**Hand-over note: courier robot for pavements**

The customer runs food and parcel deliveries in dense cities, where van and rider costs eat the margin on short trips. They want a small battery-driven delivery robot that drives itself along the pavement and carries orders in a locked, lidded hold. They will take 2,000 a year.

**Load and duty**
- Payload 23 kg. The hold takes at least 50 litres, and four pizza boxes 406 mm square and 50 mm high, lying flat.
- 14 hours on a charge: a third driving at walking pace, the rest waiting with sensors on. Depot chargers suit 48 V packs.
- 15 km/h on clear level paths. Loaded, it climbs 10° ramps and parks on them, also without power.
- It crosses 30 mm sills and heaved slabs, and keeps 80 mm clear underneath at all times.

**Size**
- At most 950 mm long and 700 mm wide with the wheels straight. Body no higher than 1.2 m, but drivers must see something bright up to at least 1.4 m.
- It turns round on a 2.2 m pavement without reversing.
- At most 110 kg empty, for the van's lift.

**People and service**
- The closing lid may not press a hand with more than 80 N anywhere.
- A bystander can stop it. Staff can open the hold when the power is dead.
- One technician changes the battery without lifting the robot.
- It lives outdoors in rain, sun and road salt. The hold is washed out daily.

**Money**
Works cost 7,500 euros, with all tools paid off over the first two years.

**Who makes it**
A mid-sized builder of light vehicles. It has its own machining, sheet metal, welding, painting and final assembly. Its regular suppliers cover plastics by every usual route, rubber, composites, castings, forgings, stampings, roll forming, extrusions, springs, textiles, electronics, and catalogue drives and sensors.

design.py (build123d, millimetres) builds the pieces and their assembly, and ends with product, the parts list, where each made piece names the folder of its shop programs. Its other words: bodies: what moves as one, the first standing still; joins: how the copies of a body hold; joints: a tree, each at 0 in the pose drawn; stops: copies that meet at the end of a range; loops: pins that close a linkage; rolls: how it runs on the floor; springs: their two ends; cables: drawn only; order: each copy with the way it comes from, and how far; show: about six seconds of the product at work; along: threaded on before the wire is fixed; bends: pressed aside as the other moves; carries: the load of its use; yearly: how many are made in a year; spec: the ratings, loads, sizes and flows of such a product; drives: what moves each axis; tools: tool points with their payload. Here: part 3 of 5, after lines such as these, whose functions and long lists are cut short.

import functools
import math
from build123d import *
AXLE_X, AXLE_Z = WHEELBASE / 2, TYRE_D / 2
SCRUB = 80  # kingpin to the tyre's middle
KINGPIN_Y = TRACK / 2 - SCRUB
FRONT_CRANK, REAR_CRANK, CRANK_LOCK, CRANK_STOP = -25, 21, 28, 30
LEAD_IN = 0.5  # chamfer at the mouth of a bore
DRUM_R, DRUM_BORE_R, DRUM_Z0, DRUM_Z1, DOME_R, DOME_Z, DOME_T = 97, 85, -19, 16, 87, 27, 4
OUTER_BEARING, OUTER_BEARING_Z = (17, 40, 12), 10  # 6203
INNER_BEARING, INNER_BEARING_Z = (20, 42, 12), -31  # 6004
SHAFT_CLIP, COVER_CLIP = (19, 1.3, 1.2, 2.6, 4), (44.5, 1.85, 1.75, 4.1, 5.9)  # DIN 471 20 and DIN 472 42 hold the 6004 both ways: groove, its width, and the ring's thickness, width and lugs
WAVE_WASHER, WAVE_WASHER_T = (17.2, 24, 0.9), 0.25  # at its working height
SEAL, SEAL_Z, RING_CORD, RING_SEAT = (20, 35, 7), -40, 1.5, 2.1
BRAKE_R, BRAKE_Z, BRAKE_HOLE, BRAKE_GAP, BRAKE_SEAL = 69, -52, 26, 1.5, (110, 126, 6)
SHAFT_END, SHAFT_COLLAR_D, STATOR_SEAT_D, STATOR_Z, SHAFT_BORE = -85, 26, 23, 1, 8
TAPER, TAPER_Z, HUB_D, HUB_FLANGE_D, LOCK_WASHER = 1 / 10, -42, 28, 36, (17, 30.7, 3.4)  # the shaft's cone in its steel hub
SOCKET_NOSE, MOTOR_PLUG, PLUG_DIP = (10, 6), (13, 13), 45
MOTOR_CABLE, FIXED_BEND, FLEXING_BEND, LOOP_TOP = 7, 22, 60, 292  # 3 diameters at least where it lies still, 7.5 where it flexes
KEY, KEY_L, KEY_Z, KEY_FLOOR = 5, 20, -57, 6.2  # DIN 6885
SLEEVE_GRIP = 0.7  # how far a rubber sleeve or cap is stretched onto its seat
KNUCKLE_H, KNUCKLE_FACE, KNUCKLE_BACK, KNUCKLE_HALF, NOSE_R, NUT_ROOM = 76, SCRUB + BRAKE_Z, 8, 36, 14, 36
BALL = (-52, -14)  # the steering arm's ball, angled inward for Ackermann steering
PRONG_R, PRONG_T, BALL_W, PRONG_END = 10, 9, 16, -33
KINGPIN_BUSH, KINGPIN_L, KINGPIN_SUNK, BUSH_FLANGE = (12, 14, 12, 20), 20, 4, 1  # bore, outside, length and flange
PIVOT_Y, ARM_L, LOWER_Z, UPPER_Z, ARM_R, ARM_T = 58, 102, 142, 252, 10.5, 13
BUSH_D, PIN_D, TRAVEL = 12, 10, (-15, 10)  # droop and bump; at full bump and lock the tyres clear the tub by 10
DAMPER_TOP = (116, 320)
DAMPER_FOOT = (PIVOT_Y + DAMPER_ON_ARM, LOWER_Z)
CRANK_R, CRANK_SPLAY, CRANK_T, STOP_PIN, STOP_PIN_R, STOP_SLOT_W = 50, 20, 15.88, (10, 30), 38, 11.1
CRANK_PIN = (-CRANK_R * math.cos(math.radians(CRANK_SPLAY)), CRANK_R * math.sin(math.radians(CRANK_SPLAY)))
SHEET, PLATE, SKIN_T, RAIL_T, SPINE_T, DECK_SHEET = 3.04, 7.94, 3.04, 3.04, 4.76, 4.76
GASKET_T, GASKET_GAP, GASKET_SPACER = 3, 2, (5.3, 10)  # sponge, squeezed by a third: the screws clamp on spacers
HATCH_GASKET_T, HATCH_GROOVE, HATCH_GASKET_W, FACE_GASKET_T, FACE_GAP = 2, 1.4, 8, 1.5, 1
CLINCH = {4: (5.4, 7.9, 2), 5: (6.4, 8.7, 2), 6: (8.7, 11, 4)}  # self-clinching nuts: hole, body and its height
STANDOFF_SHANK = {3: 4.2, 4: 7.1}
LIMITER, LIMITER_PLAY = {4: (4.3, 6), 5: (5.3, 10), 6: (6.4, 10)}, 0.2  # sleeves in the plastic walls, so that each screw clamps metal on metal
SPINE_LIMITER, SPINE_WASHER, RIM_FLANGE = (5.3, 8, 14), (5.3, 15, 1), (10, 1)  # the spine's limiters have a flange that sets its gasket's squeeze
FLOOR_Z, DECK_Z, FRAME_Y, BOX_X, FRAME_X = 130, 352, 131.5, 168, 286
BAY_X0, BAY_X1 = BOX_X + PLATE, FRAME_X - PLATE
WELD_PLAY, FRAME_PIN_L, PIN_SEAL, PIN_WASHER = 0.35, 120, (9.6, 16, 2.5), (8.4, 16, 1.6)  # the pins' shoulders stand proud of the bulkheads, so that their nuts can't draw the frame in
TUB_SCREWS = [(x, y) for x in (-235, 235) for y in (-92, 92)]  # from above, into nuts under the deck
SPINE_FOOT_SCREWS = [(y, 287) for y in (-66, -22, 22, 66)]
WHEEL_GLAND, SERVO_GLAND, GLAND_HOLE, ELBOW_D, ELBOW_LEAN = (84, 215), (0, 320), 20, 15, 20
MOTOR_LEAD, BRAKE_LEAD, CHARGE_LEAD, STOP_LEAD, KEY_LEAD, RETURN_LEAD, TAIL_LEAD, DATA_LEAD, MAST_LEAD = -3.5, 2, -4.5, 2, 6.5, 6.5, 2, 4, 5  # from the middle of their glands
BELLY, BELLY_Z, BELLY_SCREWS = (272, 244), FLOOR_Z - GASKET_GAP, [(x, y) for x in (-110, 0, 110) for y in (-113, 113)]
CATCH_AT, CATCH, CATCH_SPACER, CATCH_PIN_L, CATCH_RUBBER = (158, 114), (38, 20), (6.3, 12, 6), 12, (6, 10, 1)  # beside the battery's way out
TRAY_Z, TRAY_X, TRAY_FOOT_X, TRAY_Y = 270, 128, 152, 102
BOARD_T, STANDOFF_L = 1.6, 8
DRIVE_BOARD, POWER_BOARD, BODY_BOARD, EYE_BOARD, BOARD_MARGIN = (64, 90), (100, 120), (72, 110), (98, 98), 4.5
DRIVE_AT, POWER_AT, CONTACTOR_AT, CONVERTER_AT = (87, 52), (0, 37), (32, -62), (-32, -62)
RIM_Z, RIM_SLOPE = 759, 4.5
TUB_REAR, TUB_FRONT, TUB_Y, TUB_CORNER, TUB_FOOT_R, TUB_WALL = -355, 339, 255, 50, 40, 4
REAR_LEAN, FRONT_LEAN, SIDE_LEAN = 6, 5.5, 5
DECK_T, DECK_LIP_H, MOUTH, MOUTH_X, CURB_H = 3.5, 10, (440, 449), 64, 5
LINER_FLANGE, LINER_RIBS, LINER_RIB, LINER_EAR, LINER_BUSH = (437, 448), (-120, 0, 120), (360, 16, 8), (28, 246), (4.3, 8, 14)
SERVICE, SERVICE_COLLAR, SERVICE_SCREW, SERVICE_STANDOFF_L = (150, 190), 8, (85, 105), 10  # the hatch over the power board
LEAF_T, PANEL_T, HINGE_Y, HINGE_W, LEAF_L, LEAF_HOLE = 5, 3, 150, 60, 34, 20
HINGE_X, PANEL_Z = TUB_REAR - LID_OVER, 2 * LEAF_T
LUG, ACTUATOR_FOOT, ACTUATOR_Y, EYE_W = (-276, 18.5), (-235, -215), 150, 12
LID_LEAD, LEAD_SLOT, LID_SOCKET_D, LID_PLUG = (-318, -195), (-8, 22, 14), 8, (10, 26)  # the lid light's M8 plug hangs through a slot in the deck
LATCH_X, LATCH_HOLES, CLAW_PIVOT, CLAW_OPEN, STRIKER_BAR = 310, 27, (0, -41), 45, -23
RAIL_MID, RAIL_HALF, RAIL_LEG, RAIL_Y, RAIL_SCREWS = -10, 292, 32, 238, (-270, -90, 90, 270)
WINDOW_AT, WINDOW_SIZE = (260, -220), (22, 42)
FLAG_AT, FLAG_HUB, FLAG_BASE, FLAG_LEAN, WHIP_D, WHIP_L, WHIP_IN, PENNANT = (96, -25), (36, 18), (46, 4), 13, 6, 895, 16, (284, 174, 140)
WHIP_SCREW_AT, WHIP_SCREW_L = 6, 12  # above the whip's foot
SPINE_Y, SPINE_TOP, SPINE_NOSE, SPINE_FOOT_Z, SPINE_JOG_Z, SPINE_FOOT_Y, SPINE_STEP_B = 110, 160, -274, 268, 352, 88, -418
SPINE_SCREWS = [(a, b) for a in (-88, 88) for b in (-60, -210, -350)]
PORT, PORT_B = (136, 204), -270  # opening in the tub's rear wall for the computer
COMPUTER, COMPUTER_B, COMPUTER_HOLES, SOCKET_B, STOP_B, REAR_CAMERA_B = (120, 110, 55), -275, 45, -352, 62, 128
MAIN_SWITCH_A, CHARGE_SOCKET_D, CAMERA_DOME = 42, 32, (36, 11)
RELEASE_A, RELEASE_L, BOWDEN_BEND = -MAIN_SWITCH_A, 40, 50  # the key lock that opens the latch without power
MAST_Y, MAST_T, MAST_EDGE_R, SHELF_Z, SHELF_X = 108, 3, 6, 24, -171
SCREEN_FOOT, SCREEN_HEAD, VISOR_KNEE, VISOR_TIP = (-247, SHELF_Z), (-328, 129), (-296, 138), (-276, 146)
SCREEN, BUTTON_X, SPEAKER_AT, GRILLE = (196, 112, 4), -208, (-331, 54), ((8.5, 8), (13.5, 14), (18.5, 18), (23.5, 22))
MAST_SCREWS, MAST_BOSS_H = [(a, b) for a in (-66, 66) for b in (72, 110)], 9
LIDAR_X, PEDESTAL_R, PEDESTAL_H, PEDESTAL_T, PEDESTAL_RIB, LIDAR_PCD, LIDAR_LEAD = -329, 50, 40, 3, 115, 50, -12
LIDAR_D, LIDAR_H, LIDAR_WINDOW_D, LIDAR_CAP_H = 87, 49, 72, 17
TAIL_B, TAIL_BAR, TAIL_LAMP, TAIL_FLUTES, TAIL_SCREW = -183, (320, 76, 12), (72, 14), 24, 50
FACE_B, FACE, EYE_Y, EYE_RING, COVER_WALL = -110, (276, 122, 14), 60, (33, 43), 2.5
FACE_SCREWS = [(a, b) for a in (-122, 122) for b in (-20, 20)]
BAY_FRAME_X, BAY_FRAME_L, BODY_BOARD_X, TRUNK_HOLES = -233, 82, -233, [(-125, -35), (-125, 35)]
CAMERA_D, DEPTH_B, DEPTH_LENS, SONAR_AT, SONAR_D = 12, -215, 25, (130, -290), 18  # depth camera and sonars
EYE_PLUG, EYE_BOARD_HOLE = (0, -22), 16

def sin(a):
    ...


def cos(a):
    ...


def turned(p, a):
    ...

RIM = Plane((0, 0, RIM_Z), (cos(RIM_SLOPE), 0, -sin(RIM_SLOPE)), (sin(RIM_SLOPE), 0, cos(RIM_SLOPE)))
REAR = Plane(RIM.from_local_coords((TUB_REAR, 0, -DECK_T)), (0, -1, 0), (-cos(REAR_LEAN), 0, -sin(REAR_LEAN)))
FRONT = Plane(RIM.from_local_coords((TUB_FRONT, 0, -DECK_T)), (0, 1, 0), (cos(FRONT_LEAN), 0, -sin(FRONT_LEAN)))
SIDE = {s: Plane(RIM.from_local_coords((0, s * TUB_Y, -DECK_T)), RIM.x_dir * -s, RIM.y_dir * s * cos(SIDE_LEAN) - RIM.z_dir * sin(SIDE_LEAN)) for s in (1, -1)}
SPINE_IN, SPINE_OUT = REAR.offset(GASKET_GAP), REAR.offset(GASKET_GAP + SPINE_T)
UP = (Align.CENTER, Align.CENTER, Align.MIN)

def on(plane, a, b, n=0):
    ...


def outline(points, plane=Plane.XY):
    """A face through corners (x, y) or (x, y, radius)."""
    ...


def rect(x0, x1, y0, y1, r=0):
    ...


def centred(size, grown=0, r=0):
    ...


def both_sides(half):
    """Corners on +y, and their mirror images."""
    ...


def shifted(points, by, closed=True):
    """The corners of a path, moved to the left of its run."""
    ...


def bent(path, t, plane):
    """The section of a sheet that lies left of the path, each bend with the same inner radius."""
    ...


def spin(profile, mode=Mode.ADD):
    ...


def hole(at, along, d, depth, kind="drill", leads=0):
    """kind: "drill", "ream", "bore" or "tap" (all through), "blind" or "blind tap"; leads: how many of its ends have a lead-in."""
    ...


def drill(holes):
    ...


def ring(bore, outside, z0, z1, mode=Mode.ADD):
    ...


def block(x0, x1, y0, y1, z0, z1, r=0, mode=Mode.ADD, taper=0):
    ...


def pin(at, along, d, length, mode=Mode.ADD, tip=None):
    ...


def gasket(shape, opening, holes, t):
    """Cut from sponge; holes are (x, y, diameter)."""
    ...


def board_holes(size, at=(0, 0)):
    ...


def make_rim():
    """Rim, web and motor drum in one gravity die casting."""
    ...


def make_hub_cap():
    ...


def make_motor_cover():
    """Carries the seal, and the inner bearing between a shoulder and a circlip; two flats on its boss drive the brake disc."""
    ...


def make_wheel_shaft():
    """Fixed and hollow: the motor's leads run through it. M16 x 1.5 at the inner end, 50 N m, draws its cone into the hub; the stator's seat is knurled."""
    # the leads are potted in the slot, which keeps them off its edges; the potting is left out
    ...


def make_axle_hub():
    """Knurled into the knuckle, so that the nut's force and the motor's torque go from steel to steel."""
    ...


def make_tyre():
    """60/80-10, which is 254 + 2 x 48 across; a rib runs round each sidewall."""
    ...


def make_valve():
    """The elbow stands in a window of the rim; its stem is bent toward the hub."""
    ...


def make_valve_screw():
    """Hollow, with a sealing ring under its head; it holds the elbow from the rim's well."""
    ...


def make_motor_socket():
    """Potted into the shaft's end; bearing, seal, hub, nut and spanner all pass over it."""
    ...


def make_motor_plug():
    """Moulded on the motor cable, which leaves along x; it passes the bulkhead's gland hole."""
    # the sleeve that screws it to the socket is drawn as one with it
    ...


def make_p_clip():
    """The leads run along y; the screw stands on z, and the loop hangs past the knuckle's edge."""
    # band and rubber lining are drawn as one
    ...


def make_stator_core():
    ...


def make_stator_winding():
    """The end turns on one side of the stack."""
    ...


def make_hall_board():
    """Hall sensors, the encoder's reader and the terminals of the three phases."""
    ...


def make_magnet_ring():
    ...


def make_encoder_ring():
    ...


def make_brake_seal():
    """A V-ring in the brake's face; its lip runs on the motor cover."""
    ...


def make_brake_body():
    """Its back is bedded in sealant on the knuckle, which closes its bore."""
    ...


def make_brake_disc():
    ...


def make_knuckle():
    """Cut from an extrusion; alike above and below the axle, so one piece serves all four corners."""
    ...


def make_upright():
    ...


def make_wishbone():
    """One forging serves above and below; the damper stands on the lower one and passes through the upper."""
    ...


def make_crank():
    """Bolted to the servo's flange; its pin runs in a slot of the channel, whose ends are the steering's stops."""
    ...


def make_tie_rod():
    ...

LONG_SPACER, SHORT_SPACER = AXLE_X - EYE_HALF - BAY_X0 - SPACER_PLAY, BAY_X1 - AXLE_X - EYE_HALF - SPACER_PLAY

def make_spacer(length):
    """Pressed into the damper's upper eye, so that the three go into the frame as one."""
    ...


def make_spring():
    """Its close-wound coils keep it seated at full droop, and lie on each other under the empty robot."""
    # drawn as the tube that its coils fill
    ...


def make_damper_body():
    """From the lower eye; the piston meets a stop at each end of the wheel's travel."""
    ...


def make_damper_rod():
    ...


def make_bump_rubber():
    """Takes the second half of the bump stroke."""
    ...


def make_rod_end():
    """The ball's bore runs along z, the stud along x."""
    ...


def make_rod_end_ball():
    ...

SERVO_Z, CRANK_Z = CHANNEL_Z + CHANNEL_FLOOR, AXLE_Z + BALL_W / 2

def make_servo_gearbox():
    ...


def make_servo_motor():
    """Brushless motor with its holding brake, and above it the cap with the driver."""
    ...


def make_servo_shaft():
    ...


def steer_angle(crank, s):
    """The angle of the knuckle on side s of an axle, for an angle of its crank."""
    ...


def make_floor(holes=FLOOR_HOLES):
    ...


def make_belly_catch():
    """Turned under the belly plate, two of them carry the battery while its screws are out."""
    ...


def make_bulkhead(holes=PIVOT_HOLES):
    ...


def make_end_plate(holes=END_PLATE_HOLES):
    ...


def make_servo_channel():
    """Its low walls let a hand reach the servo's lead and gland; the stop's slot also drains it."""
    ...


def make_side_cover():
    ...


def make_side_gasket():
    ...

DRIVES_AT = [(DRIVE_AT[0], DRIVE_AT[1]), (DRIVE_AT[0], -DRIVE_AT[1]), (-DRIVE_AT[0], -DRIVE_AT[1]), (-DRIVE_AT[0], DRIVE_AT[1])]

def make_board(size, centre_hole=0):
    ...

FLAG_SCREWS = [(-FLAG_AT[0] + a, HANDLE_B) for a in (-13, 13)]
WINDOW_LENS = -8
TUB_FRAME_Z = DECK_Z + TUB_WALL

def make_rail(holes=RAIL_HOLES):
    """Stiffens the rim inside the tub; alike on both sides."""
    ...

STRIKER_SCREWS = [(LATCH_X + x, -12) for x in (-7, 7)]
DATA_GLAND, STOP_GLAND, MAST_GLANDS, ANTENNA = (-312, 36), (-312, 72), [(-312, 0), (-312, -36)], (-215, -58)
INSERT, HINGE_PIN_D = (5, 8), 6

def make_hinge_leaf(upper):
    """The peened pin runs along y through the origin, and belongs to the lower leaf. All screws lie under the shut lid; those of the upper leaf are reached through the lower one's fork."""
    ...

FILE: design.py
def make_latch_claw():
    """Its pivot lies under the striker, so that a pull on the lid can't open it; the ramp on its nose draws the lid onto the seal."""
    y, z = CLAW_PIVOT
    hook = [(y + 10, STRIKER_BAR + 7, 5), (y - 8, STRIKER_BAR + 7, 3), (y - 13.5, STRIKER_BAR + 4), (y - 12, STRIKER_BAR + 2), (y - 2, STRIKER_BAR + 0.2), (y + 4, STRIKER_BAR + 0.2, 1), (y + 4, z + 6, 1)]
    with BuildPart() as claw:
        extrude(outline([(y - 6, z + 6, 5), (y - 6, z - 6, 5), (y + 10, z - 6, 5), *hook], Plane.YZ), 2, both=True)
        pin((-3, y, z), (1, 0, 0), 5.06, 6, Mode.SUBTRACT)
    return claw.part


STRIKER_PATH = [(-27, PANEL_Z - SHEET), (-SHEET / 2, PANEL_Z - SHEET), (-SHEET / 2, STRIKER_BAR - 6)]
STRIKER_HOLES = [hole((x - LATCH_X, y, PANEL_Z), (0, 0, -1), 5.5, SHEET) for x, y in STRIKER_SCREWS]


def make_striker(holes=STRIKER_HOLES):
    """Set on its screws, in wide holes."""
    with BuildPart() as striker:
        extrude(bent(STRIKER_PATH, SHEET, Plane.YZ), 14, both=True)
        extrude(outline(rect(-7, 7, STRIKER_BAR, STRIKER_BAR + 13, 2), Plane.XZ), 5, both=True, mode=Mode.SUBTRACT)
        drill(holes)
    return striker.part


ACTUATOR_PIVOT = on(RIM, ACTUATOR_FOOT[0], ACTUATOR_Y, ACTUATOR_FOOT[1])
BAY_Z, BAY_Y, MODEM_Z = TUB_FRAME_Z + SHEET, ACTUATOR_Y - EYE_W / 2, 455
BAY_PATH = [(-BAY_Y, MODEM_Z + 50), (-BAY_Y, BAY_Z), (BAY_Y, BAY_Z), (BAY_Y, ACTUATOR_PIVOT.Z + 11)]
BAY_STANDOFFS = board_holes(BODY_BOARD, (BODY_BOARD_X, 0))
MODEM_SCREWS = [(BAY_FRAME_X, MODEM_Z + z) for z in (-35, 35)]
BAY_HOLES = [hole((ACTUATOR_PIVOT.X, BAY_Y, ACTUATOR_PIVOT.Z), (0, -1, 0), 5.1, SHEET),
             *(hole((x, y, BAY_Z + SHEET), (0, 0, -1), d, SHEET) for points, d in ((BAY_STANDOFFS, STANDOFF_SHANK[3]), (TUB_SCREWS[:2], 6.6)) for x, y in points)]


def make_bay_frame(holes=BAY_HOLES):
    """Behind the hold: carries the body board, the modem and the lid actuator's foot."""
    with BuildPart() as frame:
        extrude(bent(BAY_PATH, SHEET, Plane.YZ.offset(BAY_FRAME_X)), BAY_FRAME_L / 2, both=True)
        drill([hole((x, -BAY_Y, z), (0, 1, 0), 4.5, SHEET) for x, z in MODEM_SCREWS] + holes)
    return frame.part


def make_modem():
    with BuildPart() as modem:
        block(-36, 36, -45, 45, 0, 26, 4)
        drill([hole((0, z - MODEM_Z, 0), (0, 0, 1), 4, 8) for _, z in MODEM_SCREWS])
    return modem.part


def make_antenna():
    with BuildPart() as antenna:
        spin([(0, 0), (32, 0), (30, 15, 5), (0, 15)])
    return antenna.part


# ================================================================ spine and mast
def side_view(point):
    return point.X, point.Z


def spine_path():
    """The spine's outer face, from the nose of the top plate to the foot on the chassis."""
    lean, b = REAR_LEAN + RIM_SLOPE, lambda z: (z - SPINE_OUT.origin.Z) / cos(REAR_LEAN)
    knee, top = on(SPINE_OUT, 0, b(SPINE_JOG_Z)), (SPINE_TOP - RIM.to_local_coords(SPINE_OUT.origin).Z) / cos(lean)
    foot = -FRAME_X - SPINE_T
    return [side_view(on(RIM, SPINE_NOSE, 0, SPINE_TOP)), side_view(on(SPINE_OUT, 0, top)), side_view(knee), (foot, knee.Z - (foot - knee.X) * 1.5), (foot, SPINE_FOOT_Z)]


LIDAR_SCREWS = [turned((LIDAR_PCD / 2, 0), 45 + 90 * k) for k in range(4)]
COMPUTER_SCREWS = [(a * COMPUTER_HOLES, COMPUTER_B + b * COMPUTER_HOLES) for a in (1, -1) for b in (1, -1)]
TAIL_SCREWS = [(a * TAIL_SCREW, TAIL_B) for a in (1, -1)]
SPINE_HOLES = [hole(on(SPINE_OUT, a, b), -REAR.z_dir, 5, SPINE_T, "tap") for a, b in SPINE_SCREWS]
PANEL_HOLE = 22.5


def make_spine(holes=SPINE_HOLES):
    """One bent plate from the chassis to the lidar; it also cools the computer."""
    with BuildPart() as spine:
        extrude(bent(spine_path(), SPINE_T, Plane.XZ), SPINE_Y, both=True)
        for s in (1, -1):
            corner = [(SPINE_NOSE + 1, s * 40), (SPINE_NOSE, s * 40), (SPINE_NOSE, s * SPINE_Y, 24), (SPINE_NOSE - 40, s * SPINE_Y), (SPINE_NOSE - 40, s * (SPINE_Y + 1)), (SPINE_NOSE + 1, s * (SPINE_Y + 1))]
            extrude(outline(corner, RIM.offset(SPINE_TOP + 1)), -SPINE_T - 2, mode=Mode.SUBTRACT)
            extrude(outline(rect(s * SPINE_FOOT_Y, s * 120, -600, SPINE_STEP_B), SPINE_OUT), 60, both=True, mode=Mode.SUBTRACT)
        plain = [(*p, 4.5) for p in COMPUTER_SCREWS + TAIL_SCREWS + MAST_SCREWS] + [(0, TAIL_B, GLAND_HOLE), *((a, SOCKET_B, PANEL_HOLE) for a in (0, MAIN_SWITCH_A, RELEASE_A)), (0, STOP_B, PANEL_HOLE), (0, REAR_CAMERA_B, CAMERA_D + 0.2)]
        drill([*(hole(on(SPINE_OUT, a, b), -REAR.z_dir, d, SPINE_T) for a, b, d in plain), *(hole((-FRAME_X, y, z), (-1, 0, 0), 6.6, SPINE_T) for y, z in SPINE_FOOT_SCREWS),
               *(hole(on(RIM, LIDAR_X + x, y, SPINE_TOP), -RIM.z_dir, d, SPINE_T) for x, y, d in [(*p, 3.4) for p in LIDAR_SCREWS] + [(LIDAR_LEAD, 0, GLAND_HOLE)]), *holes])
    return spine.part


SPINE_GASKET = (rect(-SPINE_Y + 6, SPINE_Y - 6, PORT_B - PORT[1] / 2 - 9, -40, 8), rect(-PORT[0] / 2 - 1, PORT[0] / 2 + 1, PORT_B - PORT[1] / 2 - 1, PORT_B + PORT[1] / 2 + 1, 10),
                [(a, b, SPINE_LIMITER[2]) for a, b in SPINE_SCREWS], GASKET_T)


def make_spine_gasket():
    return gasket(*SPINE_GASKET)


def make_computer():
    """A sealed case whose cold plate lies on z = 0."""
    with BuildPart() as computer:
        block(-COMPUTER[0] / 2, COMPUTER[0] / 2, -COMPUTER[1] / 2, COMPUTER[1] / 2, 0, COMPUTER[2], 6)
        with Locations((0, 0, COMPUTER[2])), GridLocations(12, 0, 9, 1):
            Box(6, COMPUTER[1], 16, mode=Mode.SUBTRACT)
        drill([hole((a, b - COMPUTER_B, 0), (0, 0, 1), 4, 8) for a, b in COMPUTER_SCREWS])
    return computer.part


# The mast housing is drawn from the spine's inner face, z forward and y up.
MAST = Plane(SPINE_IN.origin, (0, 1, 0), -REAR.z_dir)
MAST_RIM = Plane(MAST.location.inverse() * RIM.location)
MAST_TOP, MAST_DRAFT = SPINE_TOP - SPINE_T - 0.4, 1
MAST_PROFILE = [(-420, -20), (SHELF_X, -20), (SHELF_X, SHELF_Z, 7), (*SCREEN_FOOT, 14), (*SCREEN_HEAD, 4), (*VISOR_KNEE, 30), (*VISOR_TIP, 4), (VISOR_TIP[0], MAST_TOP), (-420, MAST_TOP)]
MAST_SIDE = {s: Plane((s * MAST_Y, 0, 0), (0, s * -1, 0), (s * cos(MAST_DRAFT), 0, sin(MAST_DRAFT))) for s in (1, -1)}
SCREEN_TILT = math.degrees(math.atan2(SCREEN_HEAD[1] - SCREEN_FOOT[1], SCREEN_FOOT[0] - SCREEN_HEAD[0]))
SCREEN_FACE = Plane(on(RIM, (SCREEN_FOOT[0] + SCREEN_HEAD[0]) / 2, 0, (SCREEN_FOOT[1] + SCREEN_HEAD[1]) / 2), (0, 1, 0), RIM.x_dir * sin(SCREEN_TILT) + RIM.z_dir * cos(SCREEN_TILT))


def mast_body(inset):
    """The housing as one solid; it reaches past the spine and the deck."""
    tip, y = VISOR_TIP[0] - inset, MAST_Y - inset
    with BuildPart() as body:
        extrude(outline(shifted(MAST_PROFILE, inset), Plane(MAST_RIM.location * Plane.XZ.location)), 120, both=True)
        for s in (1, -1):
            split(bisect_by=MAST_SIDE[s].offset(-inset), keep=Keep.BOTTOM)
        rounded = [e for e in body.edges() if abs(e.center().X) > 90 and e.center().Z > 20 and -10 < MAST_RIM.to_local_coords(e.center()).Z < VISOR_TIP[1] - 6]
        fillet(rounded, MAST_EDGE_R - inset)
        for s in (1, -1):
            corner = [(tip + 2, s * 40), (tip + 0.3, s * 40), (tip + 0.3, s * (y - 1), 24 - inset), (tip - 40, s * (y - 0.5)), (tip - 40, s * 130), (tip + 2, s * 130)]
            extrude(outline(corner, MAST_RIM.offset(SCREEN_HEAD[1] - 2)), 40, mode=Mode.SUBTRACT)
    return body.part


def mast_wells():
    """Cored from behind the screen; each ends in a boss for a screw from the spine's back."""
    return [Solid.make_cone(4.2, 6.9, 150, Plane((a, b, MAST_BOSS_H))).fuse(Solid.make_cone(1.6, 1.7, MAST_BOSS_H, Plane((a, b, 0)))) for a, b in MAST_SCREWS]


def mast_room():
    with BuildPart() as room:
        add(mast_body(MAST_T))
        extrude(outline(both_sides([(-420, 40), (LIDAR_X + 26, 34, 6)]), MAST_RIM.offset(MAST_TOP - MAST_T - 1)), MAST_T + 1)  # clears the lidar's screws
        add([Solid.make_cone(6.3, 9, 150, Plane((a, b, 0))) for a, b in MAST_SCREWS], mode=Mode.SUBTRACT)
    return room.part


def mast_holes():
    holes = [hole(on(MAST_RIM, BUTTON_X, 0, SHELF_Z), -MAST_RIM.z_dir, PANEL_HOLE, MAST_T + 1)]
    screen = Plane(MAST.location.inverse() * SCREEN_FACE.location)
    holes.append(hole(screen.origin, -screen.z_dir, 16, MAST_T + 1))
    for s in (1, -1):
        wall = speaker_wall(s)
        holes += [hole(on(wall, *turned((r, 0), 360 * k / n)), -wall.z_dir, 2.5, MAST_T + 1) for r, n in GRILLE for k in range(n)]
    return holes


def speaker_wall(s):
    centre = on(MAST_RIM, SPEAKER_AT[0], 0, SPEAKER_AT[1])
    return Plane((s * (MAST_Y - centre.Z * sin(MAST_DRAFT) / cos(MAST_DRAFT)), centre.Y, centre.Z), (0, 1, 0), MAST_SIDE[s].z_dir)


def mast_limits():
    """The housing ends at the spine, at the deck's ribs, and short of the spine's bend."""
    corner = (MAST_TOP - MAST_RIM.to_local_coords(Vector()).Z) / cos(REAR_LEAN + RIM_SLOPE)
    return [Plane.XY, MAST_RIM.offset(CURB_H), Plane((0, corner - 6, 0), (1, 0, 0), (0, -1, 1))]


def mast_outer():
    with BuildPart() as outer:
        add(mast_body(0))
        for limit in mast_limits():
            split(bisect_by=limit)
    return outer.part


def make_mast_housing(drilled=True):
    with BuildPart() as mast:
        add(mast_outer())
        add([mast_room(), *mast_wells()], mode=Mode.SUBTRACT)
        drill(mast_holes() if drilled else [])
    return mast.part


def make_screen():
    with BuildPart() as screen:
        block(-SCREEN[0] / 2, SCREEN[0] / 2, -SCREEN[1] / 2, SCREEN[1] / 2, 0, SCREEN[2], 8)
        chamfer(screen.faces().sort_by(Axis.Z)[-1].edges(), 1.5)
    return screen.part


def make_speaker():
    """The rim's front lies on z = 0."""
    with BuildPart() as speaker:
        spin([(0, -16), (12.5, -16), (12.5, -8), (19.5, -8), (28, -2), (28, 0), (25, 0), (8, -5), (0, -3)])
    return speaker.part


def make_panel_unit(head_d, head_h, length, dome=False):
    """A button or socket for a 22 mm hole; its head stands on z = 0."""
    with BuildPart() as unit:
        head = [(head_d / 2, 1.5), (head_d / 2 - 2, 2), (head_d / 2 - 6, head_h, head_h)] if dome else [(head_d / 2, head_h - 1), (head_d / 2 - 1, head_h)]
        spin([(0, -length), (11, -length), (11, 0), (head_d / 2, 0), *head, (0, head_h)])
    return unit.part


def make_charge_cap():
    # without its tether
    r = CHARGE_SOCKET_D / 2 - SLEEVE_GRIP
    with BuildPart() as cap:
        spin([(r, 0), (r + 2.5, 0), (r + 2.5, 6, 2), (0, 6), (0, 3), (r, 3)])
    return cap.part


def make_camera_dome():
    r, h = CAMERA_DOME[0] / 2, CAMERA_DOME[1]
    with BuildPart() as dome:
        spin([(r - 4, 0), (r, 0), (r, 2), (r - 2, 2), (r - 7, h, 9), (0, h), (0, h - 1.5), (r - 8, h - 1.5, 7.5)])
    return dome.part

def make_panel_nut():
    with BuildPart() as nut:
        with BuildSketch():
            RegularPolygon(12.5, 6, major_radius=False)
            Circle(11, mode=Mode.SUBTRACT)
        extrude(amount=3)
    return nut.part


def make_camera():
    """The module's front lies on z = 0, the lens points up."""
    with BuildPart() as camera:
        block(-10, 10, -10, 10, -6, 0, 3)
        spin([(0, 0), (CAMERA_D / 2, 0), (CAMERA_D / 2, 5), (4.5, 5), (3, 5.8), (0, 6)])
    return camera.part


def make_depth_camera():
    with BuildPart() as camera:
        block(-45, 45, -12.5, 12.5, -14, 0, 8)
        for s in (1, -1):
            pin((s * DEPTH_LENS, 0, 0), (0, 0, 1), CAMERA_D, TUB_WALL)
    return camera.part


def make_sonar():
    with BuildPart() as sonar:
        spin([(0, -12), (SONAR_D / 2 - 1, -12), (SONAR_D / 2 + 0.4, -TUB_WALL - 1), (SONAR_D / 2 + 0.4, -TUB_WALL), (SONAR_D / 2 - 0.05, -TUB_WALL), (SONAR_D / 2 - 0.05, 0), (11, 0), (10.5, 1.5), (0, 1.5)])
    return sonar.part


def pedestal_body(inset):
    r, h = PEDESTAL_R - inset, PEDESTAL_H - inset
    with BuildPart() as body:
        spin([(0, 0), (r, 0), (r - 1.2, h - 9 + inset / 2, 5 - inset), (r - 8 + inset / 2, h, 5 - inset), (0, h)])
        with BuildPart(mode=Mode.PRIVATE) as rib:
            block(10, r + 16, -11 + inset, 11 - inset, 0, h - 2, 7 - inset, taper=3)
            fillet(rib.faces().sort_by(Axis.Z)[-1].edges(), 4.5 - inset * 1.2)
        add([Rot(0, 0, s * PEDESTAL_RIB) * rib.part for s in (1, -1)])
    return body.part


PEDESTAL_HOLE = hole((LIDAR_LEAD, 0, PEDESTAL_H), (0, 0, -1), 14, PEDESTAL_T)


def make_pedestal(drilled=True):
    """Clamped between the spine and the lidar by the lidar's screws."""
    with BuildPart() as pedestal:
        add(pedestal_body(0))
        add(pedestal_body(PEDESTAL_T), mode=Mode.SUBTRACT)
        for x, y in LIDAR_SCREWS:
            pin((x, y, PEDESTAL_H - PEDESTAL_T), (0, 0, 1), 3.9, PEDESTAL_T, Mode.SUBTRACT, 3.4)
        drill([PEDESTAL_HOLE] if drilled else [])
    return pedestal.part


LIDAR_BASE_H, LIDAR_WINDOW_TOP = 7, LIDAR_H - LIDAR_CAP_H - 4


def make_lidar_base():
    with BuildPart() as base:
        ring(0, LIDAR_WINDOW_D - 6, 0, LIDAR_BASE_H)
        ring(0, 8, 0, LIDAR_WINDOW_TOP)
        drill([hole((x, y, 0), (0, 0, 1), 3, 6) for x, y in LIDAR_SCREWS])
    return base.part


def make_lidar_window():
    with BuildPart() as window:
        ring(LIDAR_WINDOW_D - 6, LIDAR_WINDOW_D, 0, LIDAR_WINDOW_TOP)
    return window.part


def make_lidar_cap():
    """A finned heat sink."""
    z0 = LIDAR_H - LIDAR_CAP_H
    with BuildPart() as cap:
        ring(0, LIDAR_WINDOW_D + 2, LIDAR_WINDOW_TOP, z0 + 4)
        spin([(LIDAR_D / 2 - 2.5, z0), (LIDAR_D / 2, z0, 1), (LIDAR_D / 2, LIDAR_H, 1), (LIDAR_D / 2 - 2.5, LIDAR_H)])
        ring(0, 30, z0, LIDAR_H - 1)
        with Locations((0, 0, z0 + 1)), PolarLocations(28, 20):
            Box(28, 2, LIDAR_CAP_H - 2, align=UP)
    return cap.part


def make_lidar_rotor():
    with BuildPart() as rotor:
        ring(8.06, 60, LIDAR_BASE_H + 0.2, LIDAR_WINDOW_TOP - 0.2)
        block(24, 40, -20, 20, LIDAR_BASE_H + 3, LIDAR_WINDOW_TOP - 3, mode=Mode.SUBTRACT)
    return rotor.part


# ================================================================ lamps, windows and flag
def shell(size, r, edge):
    """A low cover that is open toward z = 0."""
    with BuildPart() as cover:
        block(-size[0] / 2, size[0] / 2, -size[1] / 2, size[1] / 2, 0, size[2], r, taper=3)
        fillet(cover.faces().sort_by(Axis.Z)[-1].edges(), edge)
        block(-size[0] / 2 + COVER_WALL, size[0] / 2 - COVER_WALL, -size[1] / 2 + COVER_WALL, size[1] / 2 - COVER_WALL, 0, size[2] - COVER_WALL, r - COVER_WALL, Mode.SUBTRACT, 3)
    return cover.part


def screw_boss(x, y, z0, z1, d):
    """A boss that hangs from z1, cored for a thread-forming screw."""
    pin((x, y, z0), (0, 0, 1), 2 * d, z1 - z0, tip=2 * d + 0.4)
    pin((x, y, z0), (0, 0, 1), 0.8 * d, z1 - z0, Mode.SUBTRACT, 0.8 * d - 0.15)


TAIL_LAMP_Y = (TAIL_BAR[0] - TAIL_BAR[1]) / 2


def make_tail_bar():
    under = TAIL_BAR[2] - COVER_WALL
    with BuildPart() as bar:
        add(shell(TAIL_BAR, TAIL_BAR[1] / 2 - 0.5, 1.5))
        for a, _ in TAIL_SCREWS:
            screw_boss(a, 0, 0, under, 4.2)
        for s in (1, -1):
            pin((s * TAIL_LAMP_Y, 0, under), (0, 0, 1), 20, COVER_WALL, Mode.SUBTRACT, 20.2)
    return bar.part


def make_tail_lamp():
    """The lens is fluted round its edge and ribbed on its face."""
    r, h = TAIL_LAMP[0] / 2, TAIL_LAMP[1]
    with BuildPart() as lamp:
        spin([(0, -COVER_WALL), (9.8, -COVER_WALL), (9.8, 0), (r, 0), (r - 0.5, h, 4), (0, h)])
        with Locations((0, 0, 3)), PolarLocations(r + 1.5, TAIL_FLUTES):
            Cylinder(3, h, align=UP, mode=Mode.SUBTRACT)
        for d in (16, 32, 48):
            ring(d, d + 3, h - 0.6, h, Mode.SUBTRACT)
    return lamp.part


FACE_UNDER, FACE_CORNER, DIFFUSER_T, EYE_BOARD_Z = FACE[2] - COVER_WALL, 30, 2, 3.5
FACE_GASKET = (centred(FACE, r=FACE_CORNER), centred(FACE, -5, FACE_CORNER - 5), [], FACE_GASKET_T)
EYE_SCREWS = [p for s in (1, -1) for p in board_holes(EYE_BOARD, (s * EYE_Y, 0))]


def make_face_panel():
    """Two rings of light, each with a camera in its middle; the bosses stand on the tub, the rim on a gasket."""
    with BuildPart() as panel:
        add(shell(FACE, FACE_CORNER, 3))
        split(bisect_by=Plane.XY.offset(FACE_GAP))
        with BuildSketch(Plane.XY.offset(FACE_UNDER)):
            with Locations((EYE_Y, 0), (-EYE_Y, 0)):
                Circle(EYE_RING[1])
                Circle(EYE_RING[0], mode=Mode.SUBTRACT)
                for angle in (45, 135):
                    Rectangle(2 * EYE_RING[1] + 4, 4, rotation=angle, mode=Mode.SUBTRACT)
                Circle(CAMERA_D / 2 + 0.1)
        extrude(amount=COVER_WALL, mode=Mode.SUBTRACT)
        for a, b in FACE_SCREWS:
            screw_boss(a, b, 0, FACE_UNDER, 3.5)
        for a, b in EYE_SCREWS:
            screw_boss(a, b, EYE_BOARD_Z + BOARD_T, FACE_UNDER, 2.9)
    return panel.part


def make_face_gasket():
    return gasket(*FACE_GASKET)


def make_diffuser():
    with BuildPart() as diffuser:
        ring(2 * EYE_RING[0] - 8, 2 * EYE_RING[1] + 8, 0, DIFFUSER_T)
    return diffuser.part


BEZEL_T = 2.4


def make_bezel():
    """The side sensor window."""
    w, h = WINDOW_SIZE
    with BuildPart() as bezel:
        block(-w / 2, w / 2, -h / 2, h / 2, 0, BEZEL_T, w / 2 - 0.2, taper=8)
        pin((0, WINDOW_LENS, 0), (0, 0, 1), CAMERA_D + 0.2, BEZEL_T, Mode.SUBTRACT, CAMERA_D + 2)
        block(-7, 7, 2, 17, BEZEL_T - 0.5, BEZEL_T, 5, Mode.SUBTRACT, -10)
    return bezel.part


FLAG_HUB_AT = SIDE[1].location * Pos(-FLAG_AT[0], FLAG_AT[1], 0)
WHIP_WAY = Vector(-sin(FLAG_LEAN), 0, cos(FLAG_LEAN))
WHIP_FOOT = on(SIDE[1], -FLAG_AT[0], FLAG_AT[1], 11) - WHIP_WAY * WHIP_IN
FLAG_HUB_HOLES = [hole((a + FLAG_AT[0], b - FLAG_AT[1], 0), (0, 0, 1), 4, 13, "blind") for a, b in FLAG_SCREWS]
WHIP_BACK, WHIP_GRIP, FLAG_HUB_EDGE = WHIP_WAY.cross(Vector(0, 1, 0)), WHIP_FOOT + WHIP_WAY * WHIP_SCREW_AT, 3


def whip_hole(end, way, length, d, short, kind):
    """A hole in the flag's socket that runs against this way, toward a point of the whip."""
    start, stop = (Plane(FLAG_HUB_AT).to_local_coords(p) for p in (end + way * length, end))
    return hole(start, stop - start, d, length - short, kind)


WHIP_HOLES = [whip_hole(WHIP_FOOT, WHIP_WAY, WHIP_IN + FLAG_HUB[0] / 2, WHIP_D + 0.1, 0, "blind"), whip_hole(WHIP_GRIP, WHIP_BACK, FLAG_HUB[0] / 2, 4, 1.5, "tap")]


def make_flag_socket():
    with BuildPart() as socket:
        spin([(0, 0), (FLAG_BASE[0] / 2, 0), (FLAG_BASE[0] / 2, FLAG_BASE[1]), (FLAG_HUB[0] / 2, FLAG_BASE[1]), (FLAG_HUB[0] / 2, FLAG_HUB[1], FLAG_HUB_EDGE), (0, FLAG_HUB[1])])
        drill(FLAG_HUB_HOLES + WHIP_HOLES)
    return socket.part


def make_whip():
    with BuildPart() as whip:
        ring(0, WHIP_D, 0, WHIP_L)
    return whip.part


CLOTH_T, HEM_W = 0.5, 8
PENNANT_OUTLINE = [(0, 0), (HEM_W, 0), (PENNANT[1], PENNANT[2], 4), (HEM_W, PENNANT[0] - HEM_W), (0, PENNANT[0])]


def make_pennant():
    with BuildPart() as pennant:
        extrude(outline(PENNANT_OUTLINE), CLOTH_T)
    return pennant.part


def make_flag_sleeve():
    """Reflective tape, folded round the whip and sewn to the pennant."""
    with BuildPart() as sleeve:
        ring(0, WHIP_D + 1.4, 0, PENNANT[0])
        block(0, WHIP_D / 2 + HEM_W, -0.7, 0, 0, PENNANT[0])
        ring(0, WHIP_D + 0.06, 0, PENNANT[0], Mode.SUBTRACT)
    return sleeve.part


# ================================================================ standard parts
HEADS = {"ISO4762": {3: (5.5, 3), 5: (8.5, 5), 6: (10, 6), 8: (13, 8)}, "ISO7380": {4: (7.6, 2.2), 5: (9.5, 2.75), 6: (10.5, 3.3), 8: (14, 4.4)}, "ISO7045": {3: (5.6, 2.4)},
         "TAPPING": {2.9: (5.5, 2.4), 3.5: (6.6, 2.9), 4.2: (8, 3.5), 4.8: (9.1, 4)}}


def socket(z, across, deep):
    with BuildSketch(Plane.XY.offset(z)) as key:
        RegularPolygon(across / 2, 6, major_radius=False)
    extrude(key.sketch, -deep, mode=Mode.SUBTRACT)


def make_screw(standard, d, length):
    r, h = HEADS[standard][d][0] / 2, HEADS[standard][d][1]
    tip = [(0.1 * d, -length), (d / 2, -length + 0.8 * d)] if standard == "TAPPING" else [(0.4 * d, -length), (d / 2, -length + 0.1 * d)]
    head = {"ISO4762": [(r, 0.9 * h), (0.9 * r, h)], "ISO7380": [(r, 0.15 * h), (0.8 * r, 0.65 * h), (0.42 * r, h)]}.get(standard, [(r, 0.5 * h), (0.62 * r, h)])
    with BuildPart() as screw:
        spin([(0, -length), *tip, (d / 2, 0), (r, 0), *head, (0, h)])
        socket(h, 0.8 * d if standard == "ISO4762" else 0.6 * d, 0.55 * h)
    return screw.part


def make_sunk_screw(d, length):
    """ISO 10642"""
    with BuildPart() as screw:
        spin([(0, -length), (0.4 * d, -length), (d / 2, 0.1 * d - length), (d / 2, -0.62 * d), (1.12 * d, 0), (0, 0)])
        socket(0, 0.6 * d, 0.45 * d)
    return screw.part


def make_set_screw(d, length):
    with BuildPart() as screw:
        spin([(0, -length), (0.38 * d, -length), (d / 2, 0.12 * d - length), (d / 2, 0), (0, 0)])
        socket(0, d / 2, 0.6 * d)
    return screw.part


SHOULDER = {6: (5, 9.5, 10, 4.5), 10: (8, 13, 16, 7), 12: (10, 16, 18, 8)}  # ISO 7379: thread, its length, head and head height


def make_shoulder_screw(d, length):
    m, thread, head, h = SHOULDER[d]
    with BuildPart() as screw:
        spin([(0, -thread), (m / 2 - 0.6, -thread), (m / 2, 0.6 - thread), (m / 2, 0), (d / 2 - 0.3, 0), (d / 2 - 0.015, 0.3), (d / 2 - 0.015, length), (head / 2, length), (head / 2, length + h - 0.6), (head / 2 - 0.6, length + h), (0, length + h)])
        socket(length + h, d / 2, 0.6 * h)
    return screw.part


def make_nut(d, across, h, collar=0):
    with BuildPart() as nut:
        with BuildSketch():
            RegularPolygon(across / 2, 6, major_radius=False)
        extrude(amount=h)
        if collar:
            spin([(0, h), (across / 2 - 0.4, h), (across / 2 - 1.3, h + collar), (0, h + collar)])
        ring(0, d, 0, h + collar, Mode.SUBTRACT)
    return nut.part


def make_ring(bore, outside, z0, z1):
    with BuildPart() as part:
        ring(bore, outside, z0, z1)
    return part.part


def make_limiter(bore, outside, length, flange, flange_t):
    """A flanged compression limiter; its sleeve points to -z."""
    with BuildPart() as limiter:
        spin([(bore / 2, -length), (outside / 2 - 0.3, -length), (outside / 2, 0.3 - length), (outside / 2, 0), (flange / 2, 0), (flange / 2, flange_t), (bore / 2, flange_t)])
    return limiter.part


def make_circlip(size, outward):
    """As it lies in its groove: on a shaft it stands outward (1), in a bore inward (-1)."""
    # of even width
    groove, _, t, wide, lug = size
    middle = groove / 2 + outward * (lug / 2 + 0.1)
    lugs = [(*turned((middle, 0), s * math.degrees(lug / middle)), 0) for s in (1, -1)]
    with BuildPart() as clip:
        ring(*sorted((groove, groove + 2 * outward * wide)), 0, t)
        block(0, groove, -lug / 2 - 0.3, lug / 2 + 0.3, 0, t, mode=Mode.SUBTRACT)
        for centre in lugs:
            pin(centre, (0, 0, 1), lug, t)
        drill([hole(centre, (0, 0, 1), 2, t) for centre in lugs])
    return clip.part


def make_race(size, outer):
    """One ring of a sealed ball bearing; the outer one carries the seals, and the balls that run in the inner one's groove."""
    d, outside, width = size
    between, pitch_r, ball_r = round(d + 0.32 * (outside - d), 1), (d + outside) / 4, round(0.14 * (outside - d), 1)
    with BuildPart() as race:
        if outer:
            ring(between + 0.06, outside - 1, 0.4, width - 0.4)
            ring(outside - (between - d), outside, 0, width)
        else:
            ring(d, between, 0, width)
        with Locations((0, 0, width / 2)):
            Torus(pitch_r, ball_r - 0.02 * outer, mode=Mode.ADD if outer else Mode.SUBTRACT)
    return race.part


def make_bush(bore=PIN_D, outside=BUSH_D, length=10, flange=18):
    end = BUSH_FLANGE - length
    with BuildPart() as bush:
        spin([(bore / 2 + 0.02, end), (outside / 2 - 0.4, end), (outside / 2, end + 0.8), (outside / 2, 0), (flange / 2, 0), (flange / 2, BUSH_FLANGE), (bore / 2 + LEAD_IN, BUSH_FLANGE), (bore / 2 + 0.02, BUSH_FLANGE - LEAD_IN)])
    return bush.part


def make_dowel(d, length):
    with BuildPart() as dowel:
        spin([(0, 0), (0.4 * d, 0), (d / 2, 0.1 * d), (d / 2, length - 0.1 * d), (0.4 * d, length), (0, length)])
    return dowel.part


def make_wave_washer():
    """Three waves; it preloads the wheel's two bearings."""
    bore, outside, high = WAVE_WASHER
    rise = (high - WAVE_WASHER_T) / 2
    wave = lambda d: Edge.make_spline([(*turned((d / 2, 0), a), rise + rise * cos(3 * a)) for a in range(0, 360, 10)], periodic=True)
    with BuildPart() as washer:
        extrude(Face.make_surface_from_curves(wave(bore), wave(outside)), WAVE_WASHER_T, dir=(0, 0, 1))
    return washer.part


def make_shaft_seal():
    d, outside, width = SEAL
    with BuildPart() as seal:
        spin([(d / 2 + 2, 0), (outside / 2, 0), (outside / 2, width), (outside / 2 - 1.5, width), (outside / 2 - 1.5, 1.5), (d / 2 + 3, 1.5), (d / 2 + 3, width - 1), (d / 2 + 1, width - 1), (d / 2, width - 2), (d / 2, width - 3)])
    return seal.part


def make_o_ring():
    with BuildPart() as o_ring:
        Torus(DRUM_BORE_R + RING_CORD / 2, RING_CORD / 2)
    return o_ring.part


def make_key():
    with BuildPart() as key:
        with BuildSketch():
            SlotOverall(KEY_L - 0.1, KEY - 0.02)
        extrude(amount=KEY)
    return key.part


def make_clinch_nut(d):
    shank, body, h = CLINCH[d]
    with BuildPart() as nut:
        spin([(d / 2, -0.9), (shank / 2, -0.9), (shank / 2, 0), (body / 2, 0), (body / 2, h), (d / 2, h)])
    return nut.part


def make_grommet(panel, *leads):
    """A split gland that seals and grips its leads, each given as (place along y, diameter)."""
    with BuildPart() as grommet:
        r = GLAND_HOLE / 2
        spin([(0, 2), (r + 2.5, 2), (r + 2.5, 0), (r, 0), (r, -panel), (r + 1.2, -panel), (r, -panel - 2), (0, -panel - 2)])
        drill([hole((0, y, 2), (0, 0, -1), d, panel + 4) for y, d in leads])
    return grommet.part


def make_elbow_grommet():
    """Its boot turns the motor cable and the brake lead toward +y, and grips them where their free loop ends."""
    bend = Axis((0, MOTOR_LEAD + FIXED_BEND, -PLATE), (-1, 0, 0))
    section = lambda y, d: Face(Wire.make_circle(d / 2, Plane((0, y, -PLATE))))
    with BuildPart() as grommet:
        add(make_grommet(PLATE))
        revolve(section(MOTOR_LEAD + 1.5, ELBOW_D), bend, 90)
        for y, d in ((MOTOR_LEAD, MOTOR_CABLE), (BRAKE_LEAD, 3)):
            revolve(section(y, d), bend, 90, mode=Mode.SUBTRACT)
            extrude(section(y, d), -2, mode=Mode.SUBTRACT)
    return grommet.part


# ================================================================ places
def at(point, z, x=None):
    return Plane(point, x, z).location if x is not None else Plane(point, z_dir=z).location


def spot(place, *point):
    return (place * Pos(*point)).position


def way(place, *direction):
    return spot(place, *direction) - place.position


X, Y, Z = Vector(1, 0, 0), Vector(0, 1, 0), Vector(0, 0, 1)
FLIP = Rot(180, 0, 0)
AXLES = {"front": Location(), "rear": Rot(0, 0, 180)}  # the rear axle is the front one turned round
CRANK_ANGLE = {"front": FRONT_CRANK, "rear": REAR_CRANK}
SERVOS = [axle * Pos(AXLE_X, 0, SERVO_Z) for axle in AXLES.values()]
CRANKS = [AXLES[end] * Pos(AXLE_X, 0, CRANK_Z) * Rot(0, 0, CRANK_ANGLE[end]) for end in AXLES]


class Corner:
    """The places of one wheel's pieces; s is its side, seen from its own axle."""

    def __init__(self, name, end, s):
        self.name, self.end, self.s, self.axle = name, end, s, AXLES[end]
        flip, kingpin = Location() if s > 0 else FLIP, self.axle * Pos(AXLE_X, s * KINGPIN_Y, AXLE_Z)
        self.out, self.ahead = way(self.axle, 0, s, 0), way(self.axle, 1, 0, 0)
        self.arms = [self.axle * Pos(AXLE_X, s * PIVOT_Y, z) * flip for z in (LOWER_Z, UPPER_Z)]
        self.upright = kingpin * Rot(0, 0, 90 - 90 * s)
        self.knuckle = kingpin * Rot(0, 0, steer_angle(CRANK_ANGLE[end], s)) * flip
        self.hub = self.knuckle * Pos(0, SCRUB, 0) * Rot(-90, 0, 0)
        self.plug = at(spot(self.hub, 0, 0, SHAFT_END), way(self.hub, 0, 0, 1), way(self.knuckle, cos(PLUG_DIP), 0, -s * sin(PLUG_DIP)))
        self.clip = self.knuckle * at((BRAKE_HOLE, KNUCKLE_BACK, s * BRAKE_HOLE), -Y, X)
        self.gland = at(self.point(BAY_X0, *WHEEL_GLAND), self.ahead, (Z * cos(ELBOW_LEAN) + self.out * sin(ELBOW_LEAN)).cross(self.ahead))
        self.wheel = self.hub * Rot(0, 0, 0 if end == "front" else 180)
        self.balls = [spot(CRANKS[end == "rear"], CRANK_PIN[0], s * CRANK_PIN[1], -BALL_W / 2), spot(self.knuckle, *BALL, 0)]
        self.along = (self.balls[1] - self.balls[0]).normalized()
        self.rod_ends = [at(self.balls[0], Z, self.along), at(self.balls[1], Z, -self.along)]
        self.damper = at(self.point(AXLE_X, *DAMPER_FOOT), self.point(AXLE_X, *DAMPER_TOP) - self.point(AXLE_X, *DAMPER_FOOT), self.ahead)
        self.arm_pins = [DAMPER_FOOT, (PIVOT_Y + ARM_L, LOWER_Z), (PIVOT_Y + ARM_L, UPPER_Z)]

    def point(self, x, y, z):
        return spot(self.axle, x, self.s * y, z)

    def on_knuckle(self, x, y, z):
        """y runs outward and z up, on either side."""
        return spot(self.knuckle, x, y, self.s * z)

    def facing(self, x, y, z, sense=1):
        return at(self.point(x, y, z), self.ahead * sense)


CORNERS = [Corner("front left", "front", 1), Corner("front right", "front", -1), Corner("rear left", "rear", -1), Corner("rear right", "rear", 1)]
ON_RIM = RIM.location
SIDE_COVERS = [at((0, s * FRAME_Y, 0), Y * s, X * -s) for s in (1, -1)]
BOARD_Z = TRAY_Z - SHEET + STANDOFF_L
DRIVES = [Pos(x, y, BOARD_Z) * Rot(0, 0, 0 if y > 0 else 180) for x, y in (DRIVES_AT[k] for k in (0, 1, 3, 2))]
POWER, BODY = Pos(*POWER_AT, BOARD_Z), Pos(BODY_BOARD_X, 0, BAY_Z + STANDOFF_L)
CONTACTOR, CONVERTER = Pos(*CONTACTOR_AT, TRAY_Z), Pos(*CONVERTER_AT, TRAY_Z)
ACTUATOR = at(ACTUATOR_PIVOT, on(RIM, LUG[0], ACTUATOR_Y, LUG[1]) - ACTUATOR_PIVOT, (on(RIM, LUG[0], ACTUATOR_Y, LUG[1]) - ACTUATOR_PIVOT).cross(-Y))
HINGES = [ON_RIM * Pos(HINGE_X, s * HINGE_Y, LEAF_T) for s in (1, -1)]
LATCH, PEDESTAL = ON_RIM * Pos(LATCH_X, 0, 0), ON_RIM * Pos(LIDAR_X, 0, SPINE_TOP)
LIDAR = PEDESTAL * Pos(0, 0, PEDESTAL_H)
FACE_AT, TAIL_AT = FRONT.location * Pos(0, FACE_B, 0), SPINE_OUT.location * Pos(0, TAIL_B, 0)
EYES = [FACE_AT * Pos(s * EYE_Y, 0, 0) for s in (1, -1)]
WINDOWS = [SIDE[s].location * Pos(-s * WINDOW_AT[0], WINDOW_AT[1], 0) for s in (1, -1)]
CAMERAS = [*(eye * Pos(0, 0, FACE_UNDER) for eye in EYES), *(w * Pos(0, WINDOW_LENS, -TUB_WALL) for w in WINDOWS), SPINE_IN.location * Pos(0, REAR_CAMERA_B, 0)]
SPEAKERS = [MAST.location * speaker_wall(s).offset(-MAST_T).location for s in (1, -1)]
BUTTON, STOP, SOCKET = ON_RIM * Pos(BUTTON_X, 0, SHELF_Z), SPINE_OUT.location * Pos(0, STOP_B, 0), SPINE_OUT.location * Pos(0, SOCKET_B, 0)
COMPUTER_AT, MAIN_SWITCH, RELEASE = MAST.location * Pos(0, COMPUTER_B, 0), SOCKET * Pos(MAIN_SWITCH_A, 0, 0), SOCKET * Pos(RELEASE_A, 0, 0)
MODEM_AT, ANTENNA_AT = at((BAY_FRAME_X, SHEET - BAY_Y, MODEM_Z), Y, X), ON_RIM * Pos(*ANTENNA, 0)
WHIP = at(WHIP_FOOT, WHIP_WAY, WHIP_WAY.cross(Y))
SLEEVE = WHIP * Pos(0, 0, WHIP_L - PENNANT[0])
CLAW = LATCH * Pos(0, *CLAW_PIVOT) * Rot(-CLAW_OPEN, 0, 0) * Pos(0, -CLAW_PIVOT[0], -CLAW_PIVOT[1])  # open, as it stands when the lid is hung
LID_SOCKET = ON_RIM * Pos(*LID_LEAD, PANEL_Z)
CATCH_PLACES, CATCH_SEAT = [axle * Pos(*CATCH_AT, FLOOR_Z) for axle in AXLES.values()], SHEET - 0.9
BELLY_AT, RIM_RAILS = Pos(0, 0, BELLY_Z), [ON_RIM * Pos(RAIL_MID, 0, 0) * Rot(0, 0, a) for a in (0, 180)]
inside = lambda wall, a, b, deep=TUB_WALL: at(on(wall, a, b, -deep), -wall.z_dir)

if __name__ == "__main__":
    tyre, rim, hub_cap, valve, motor_cover, wheel_shaft = make_tyre(), make_rim(), make_hub_cap(), make_valve(), make_motor_cover(), make_wheel_shaft()
    core, winding, hall, magnets, encoder = make_stator_core(), make_stator_winding(), make_hall_board(), make_magnet_ring(), make_encoder_ring()
    brake, disc, seal, o_ring, key = make_brake_body(), make_brake_disc(), make_shaft_seal(), make_o_ring(), make_key()
    races = {(size, outer): make_race(size, outer) for size in (OUTER_BEARING, INNER_BEARING) for outer in (True, False)}
    knuckle, upright, wishbone, bush, crank, tie_rod = make_knuckle(), make_upright(), make_wishbone(), make_bush(), make_crank(), make_tie_rod()
    damper, damper_rod, spring, long_spacer, short_spacer = make_damper_body(), make_damper_rod(), make_spring(), make_spacer(LONG_SPACER), make_spacer(SHORT_SPACER)
    rod_end, ball, gearbox, motor, servo_shaft = make_rod_end(), make_rod_end_ball(), make_servo_gearbox(), make_servo_motor(), make_servo_shaft()
    bulkhead, end_plate, channel, side_cover, side_gasket, rail = make_bulkhead(), make_end_plate(), make_servo_channel(), make_side_cover(), make_side_gasket(), make_rail()
    drive, eye_board, diffuser, bezel, camera, speaker, tail_lamp = make_board(DRIVE_BOARD), make_board(EYE_BOARD, EYE_BOARD_HOLE), make_diffuser(), make_bezel(), make_camera(), make_speaker(), make_tail_lamp()
    lower_leaf, upper_leaf, panel_nut, insert = make_hinge_leaf(False), make_hinge_leaf(True), make_panel_nut(), make_ring(4, INSERT[0], -INSERT[1], 0)
    liner_bush, rim_limiter = make_limiter(*LINER_BUSH[:2], CURB_H + DECK_T, LINER_BUSH[2], 1), make_limiter(*LIMITER[4], DECK_T, *RIM_FLANGE)
    spine_spacer = make_limiter(*SPINE_LIMITER[:2], TUB_WALL, SPINE_LIMITER[2], GASKET_GAP)
    hinge_limiter, handle_limiter, tub_limiter = (make_ring(*LIMITER[d], -wall, 0) for d, wall in ((4, DECK_T), (5, TUB_WALL), (6, TUB_WALL)))
    shaft_clip, cover_clip, p_clip = make_circlip(SHAFT_CLIP, 1), make_circlip(COVER_CLIP, -1), make_p_clip()
    wheel_gland, servo_gland, mast_gland = make_elbow_grommet(), make_grommet(PLATE, (0, 6)), make_grommet(DECK_T, *((k * MAST_LEAD, 3) for k in (-1, 0, 1)))
    axle_hub, motor_socket, motor_plug, brake_seal, valve_screw, bump_rubber = make_axle_hub(), make_motor_socket(), make_motor_plug(), make_brake_seal(), make_valve_screw(), make_bump_rubber()
    lock_nut, jam_nut, shaft_nut, handle_nut, pin_nut = make_nut(8, 13, 6.8, 2.4), make_nut(8, 13, 4), make_nut(16, 24, 8), make_nut(5, 8, 4.7), make_nut(5, 8, 4.7, 1.5)
    lock_washer, wave_washer, spine_washer, gasket_spacer = make_ring(*LOCK_WASHER[:2], 0, LOCK_WASHER[2]), make_wave_washer(), make_ring(*SPINE_WASHER[:2], 0, SPINE_WASHER[2]), make_ring(*GASKET_SPACER, 0, GASKET_GAP)
    pin_seal, pin_washer, catch_spacer, catch_rubber = (make_ring(bore, outside, 0, t) for bore, outside, t in (PIN_SEAL, PIN_WASHER, CATCH_SPACER, CATCH_RUBBER))

    standoff, service_standoff = make_ring(3, STANDOFF_SHANK[3], 0, STANDOFF_L), make_ring(4, STANDOFF_SHANK[4], 0, SERVICE_STANDOFF_L)
    kingpin_bush, stop_pin, sonar, catch, lid_screw = make_bush(*KINGPIN_BUSH), make_dowel(*STOP_PIN), make_sonar(), make_belly_catch(), make_sunk_screw(4, 12)
    screw, shoulder, clinch = functools.cache(make_screw), functools.cache(make_shoulder_screw), functools.cache(make_clinch_nut)
    assembly = Compound(children=[
        make_floor(),  # Floor-1
        *[axle * Plane.YZ.offset(BOX_X).location * bulkhead for axle in AXLES.values()],  # Bulkhead
        *[axle * Plane.YZ.offset(BAY_X1).location * end_plate for axle in AXLES.values()],  # End plate
        *[axle * Pos(AXLE_X, 0, 0) * channel for axle in AXLES.values()],  # Servo channel
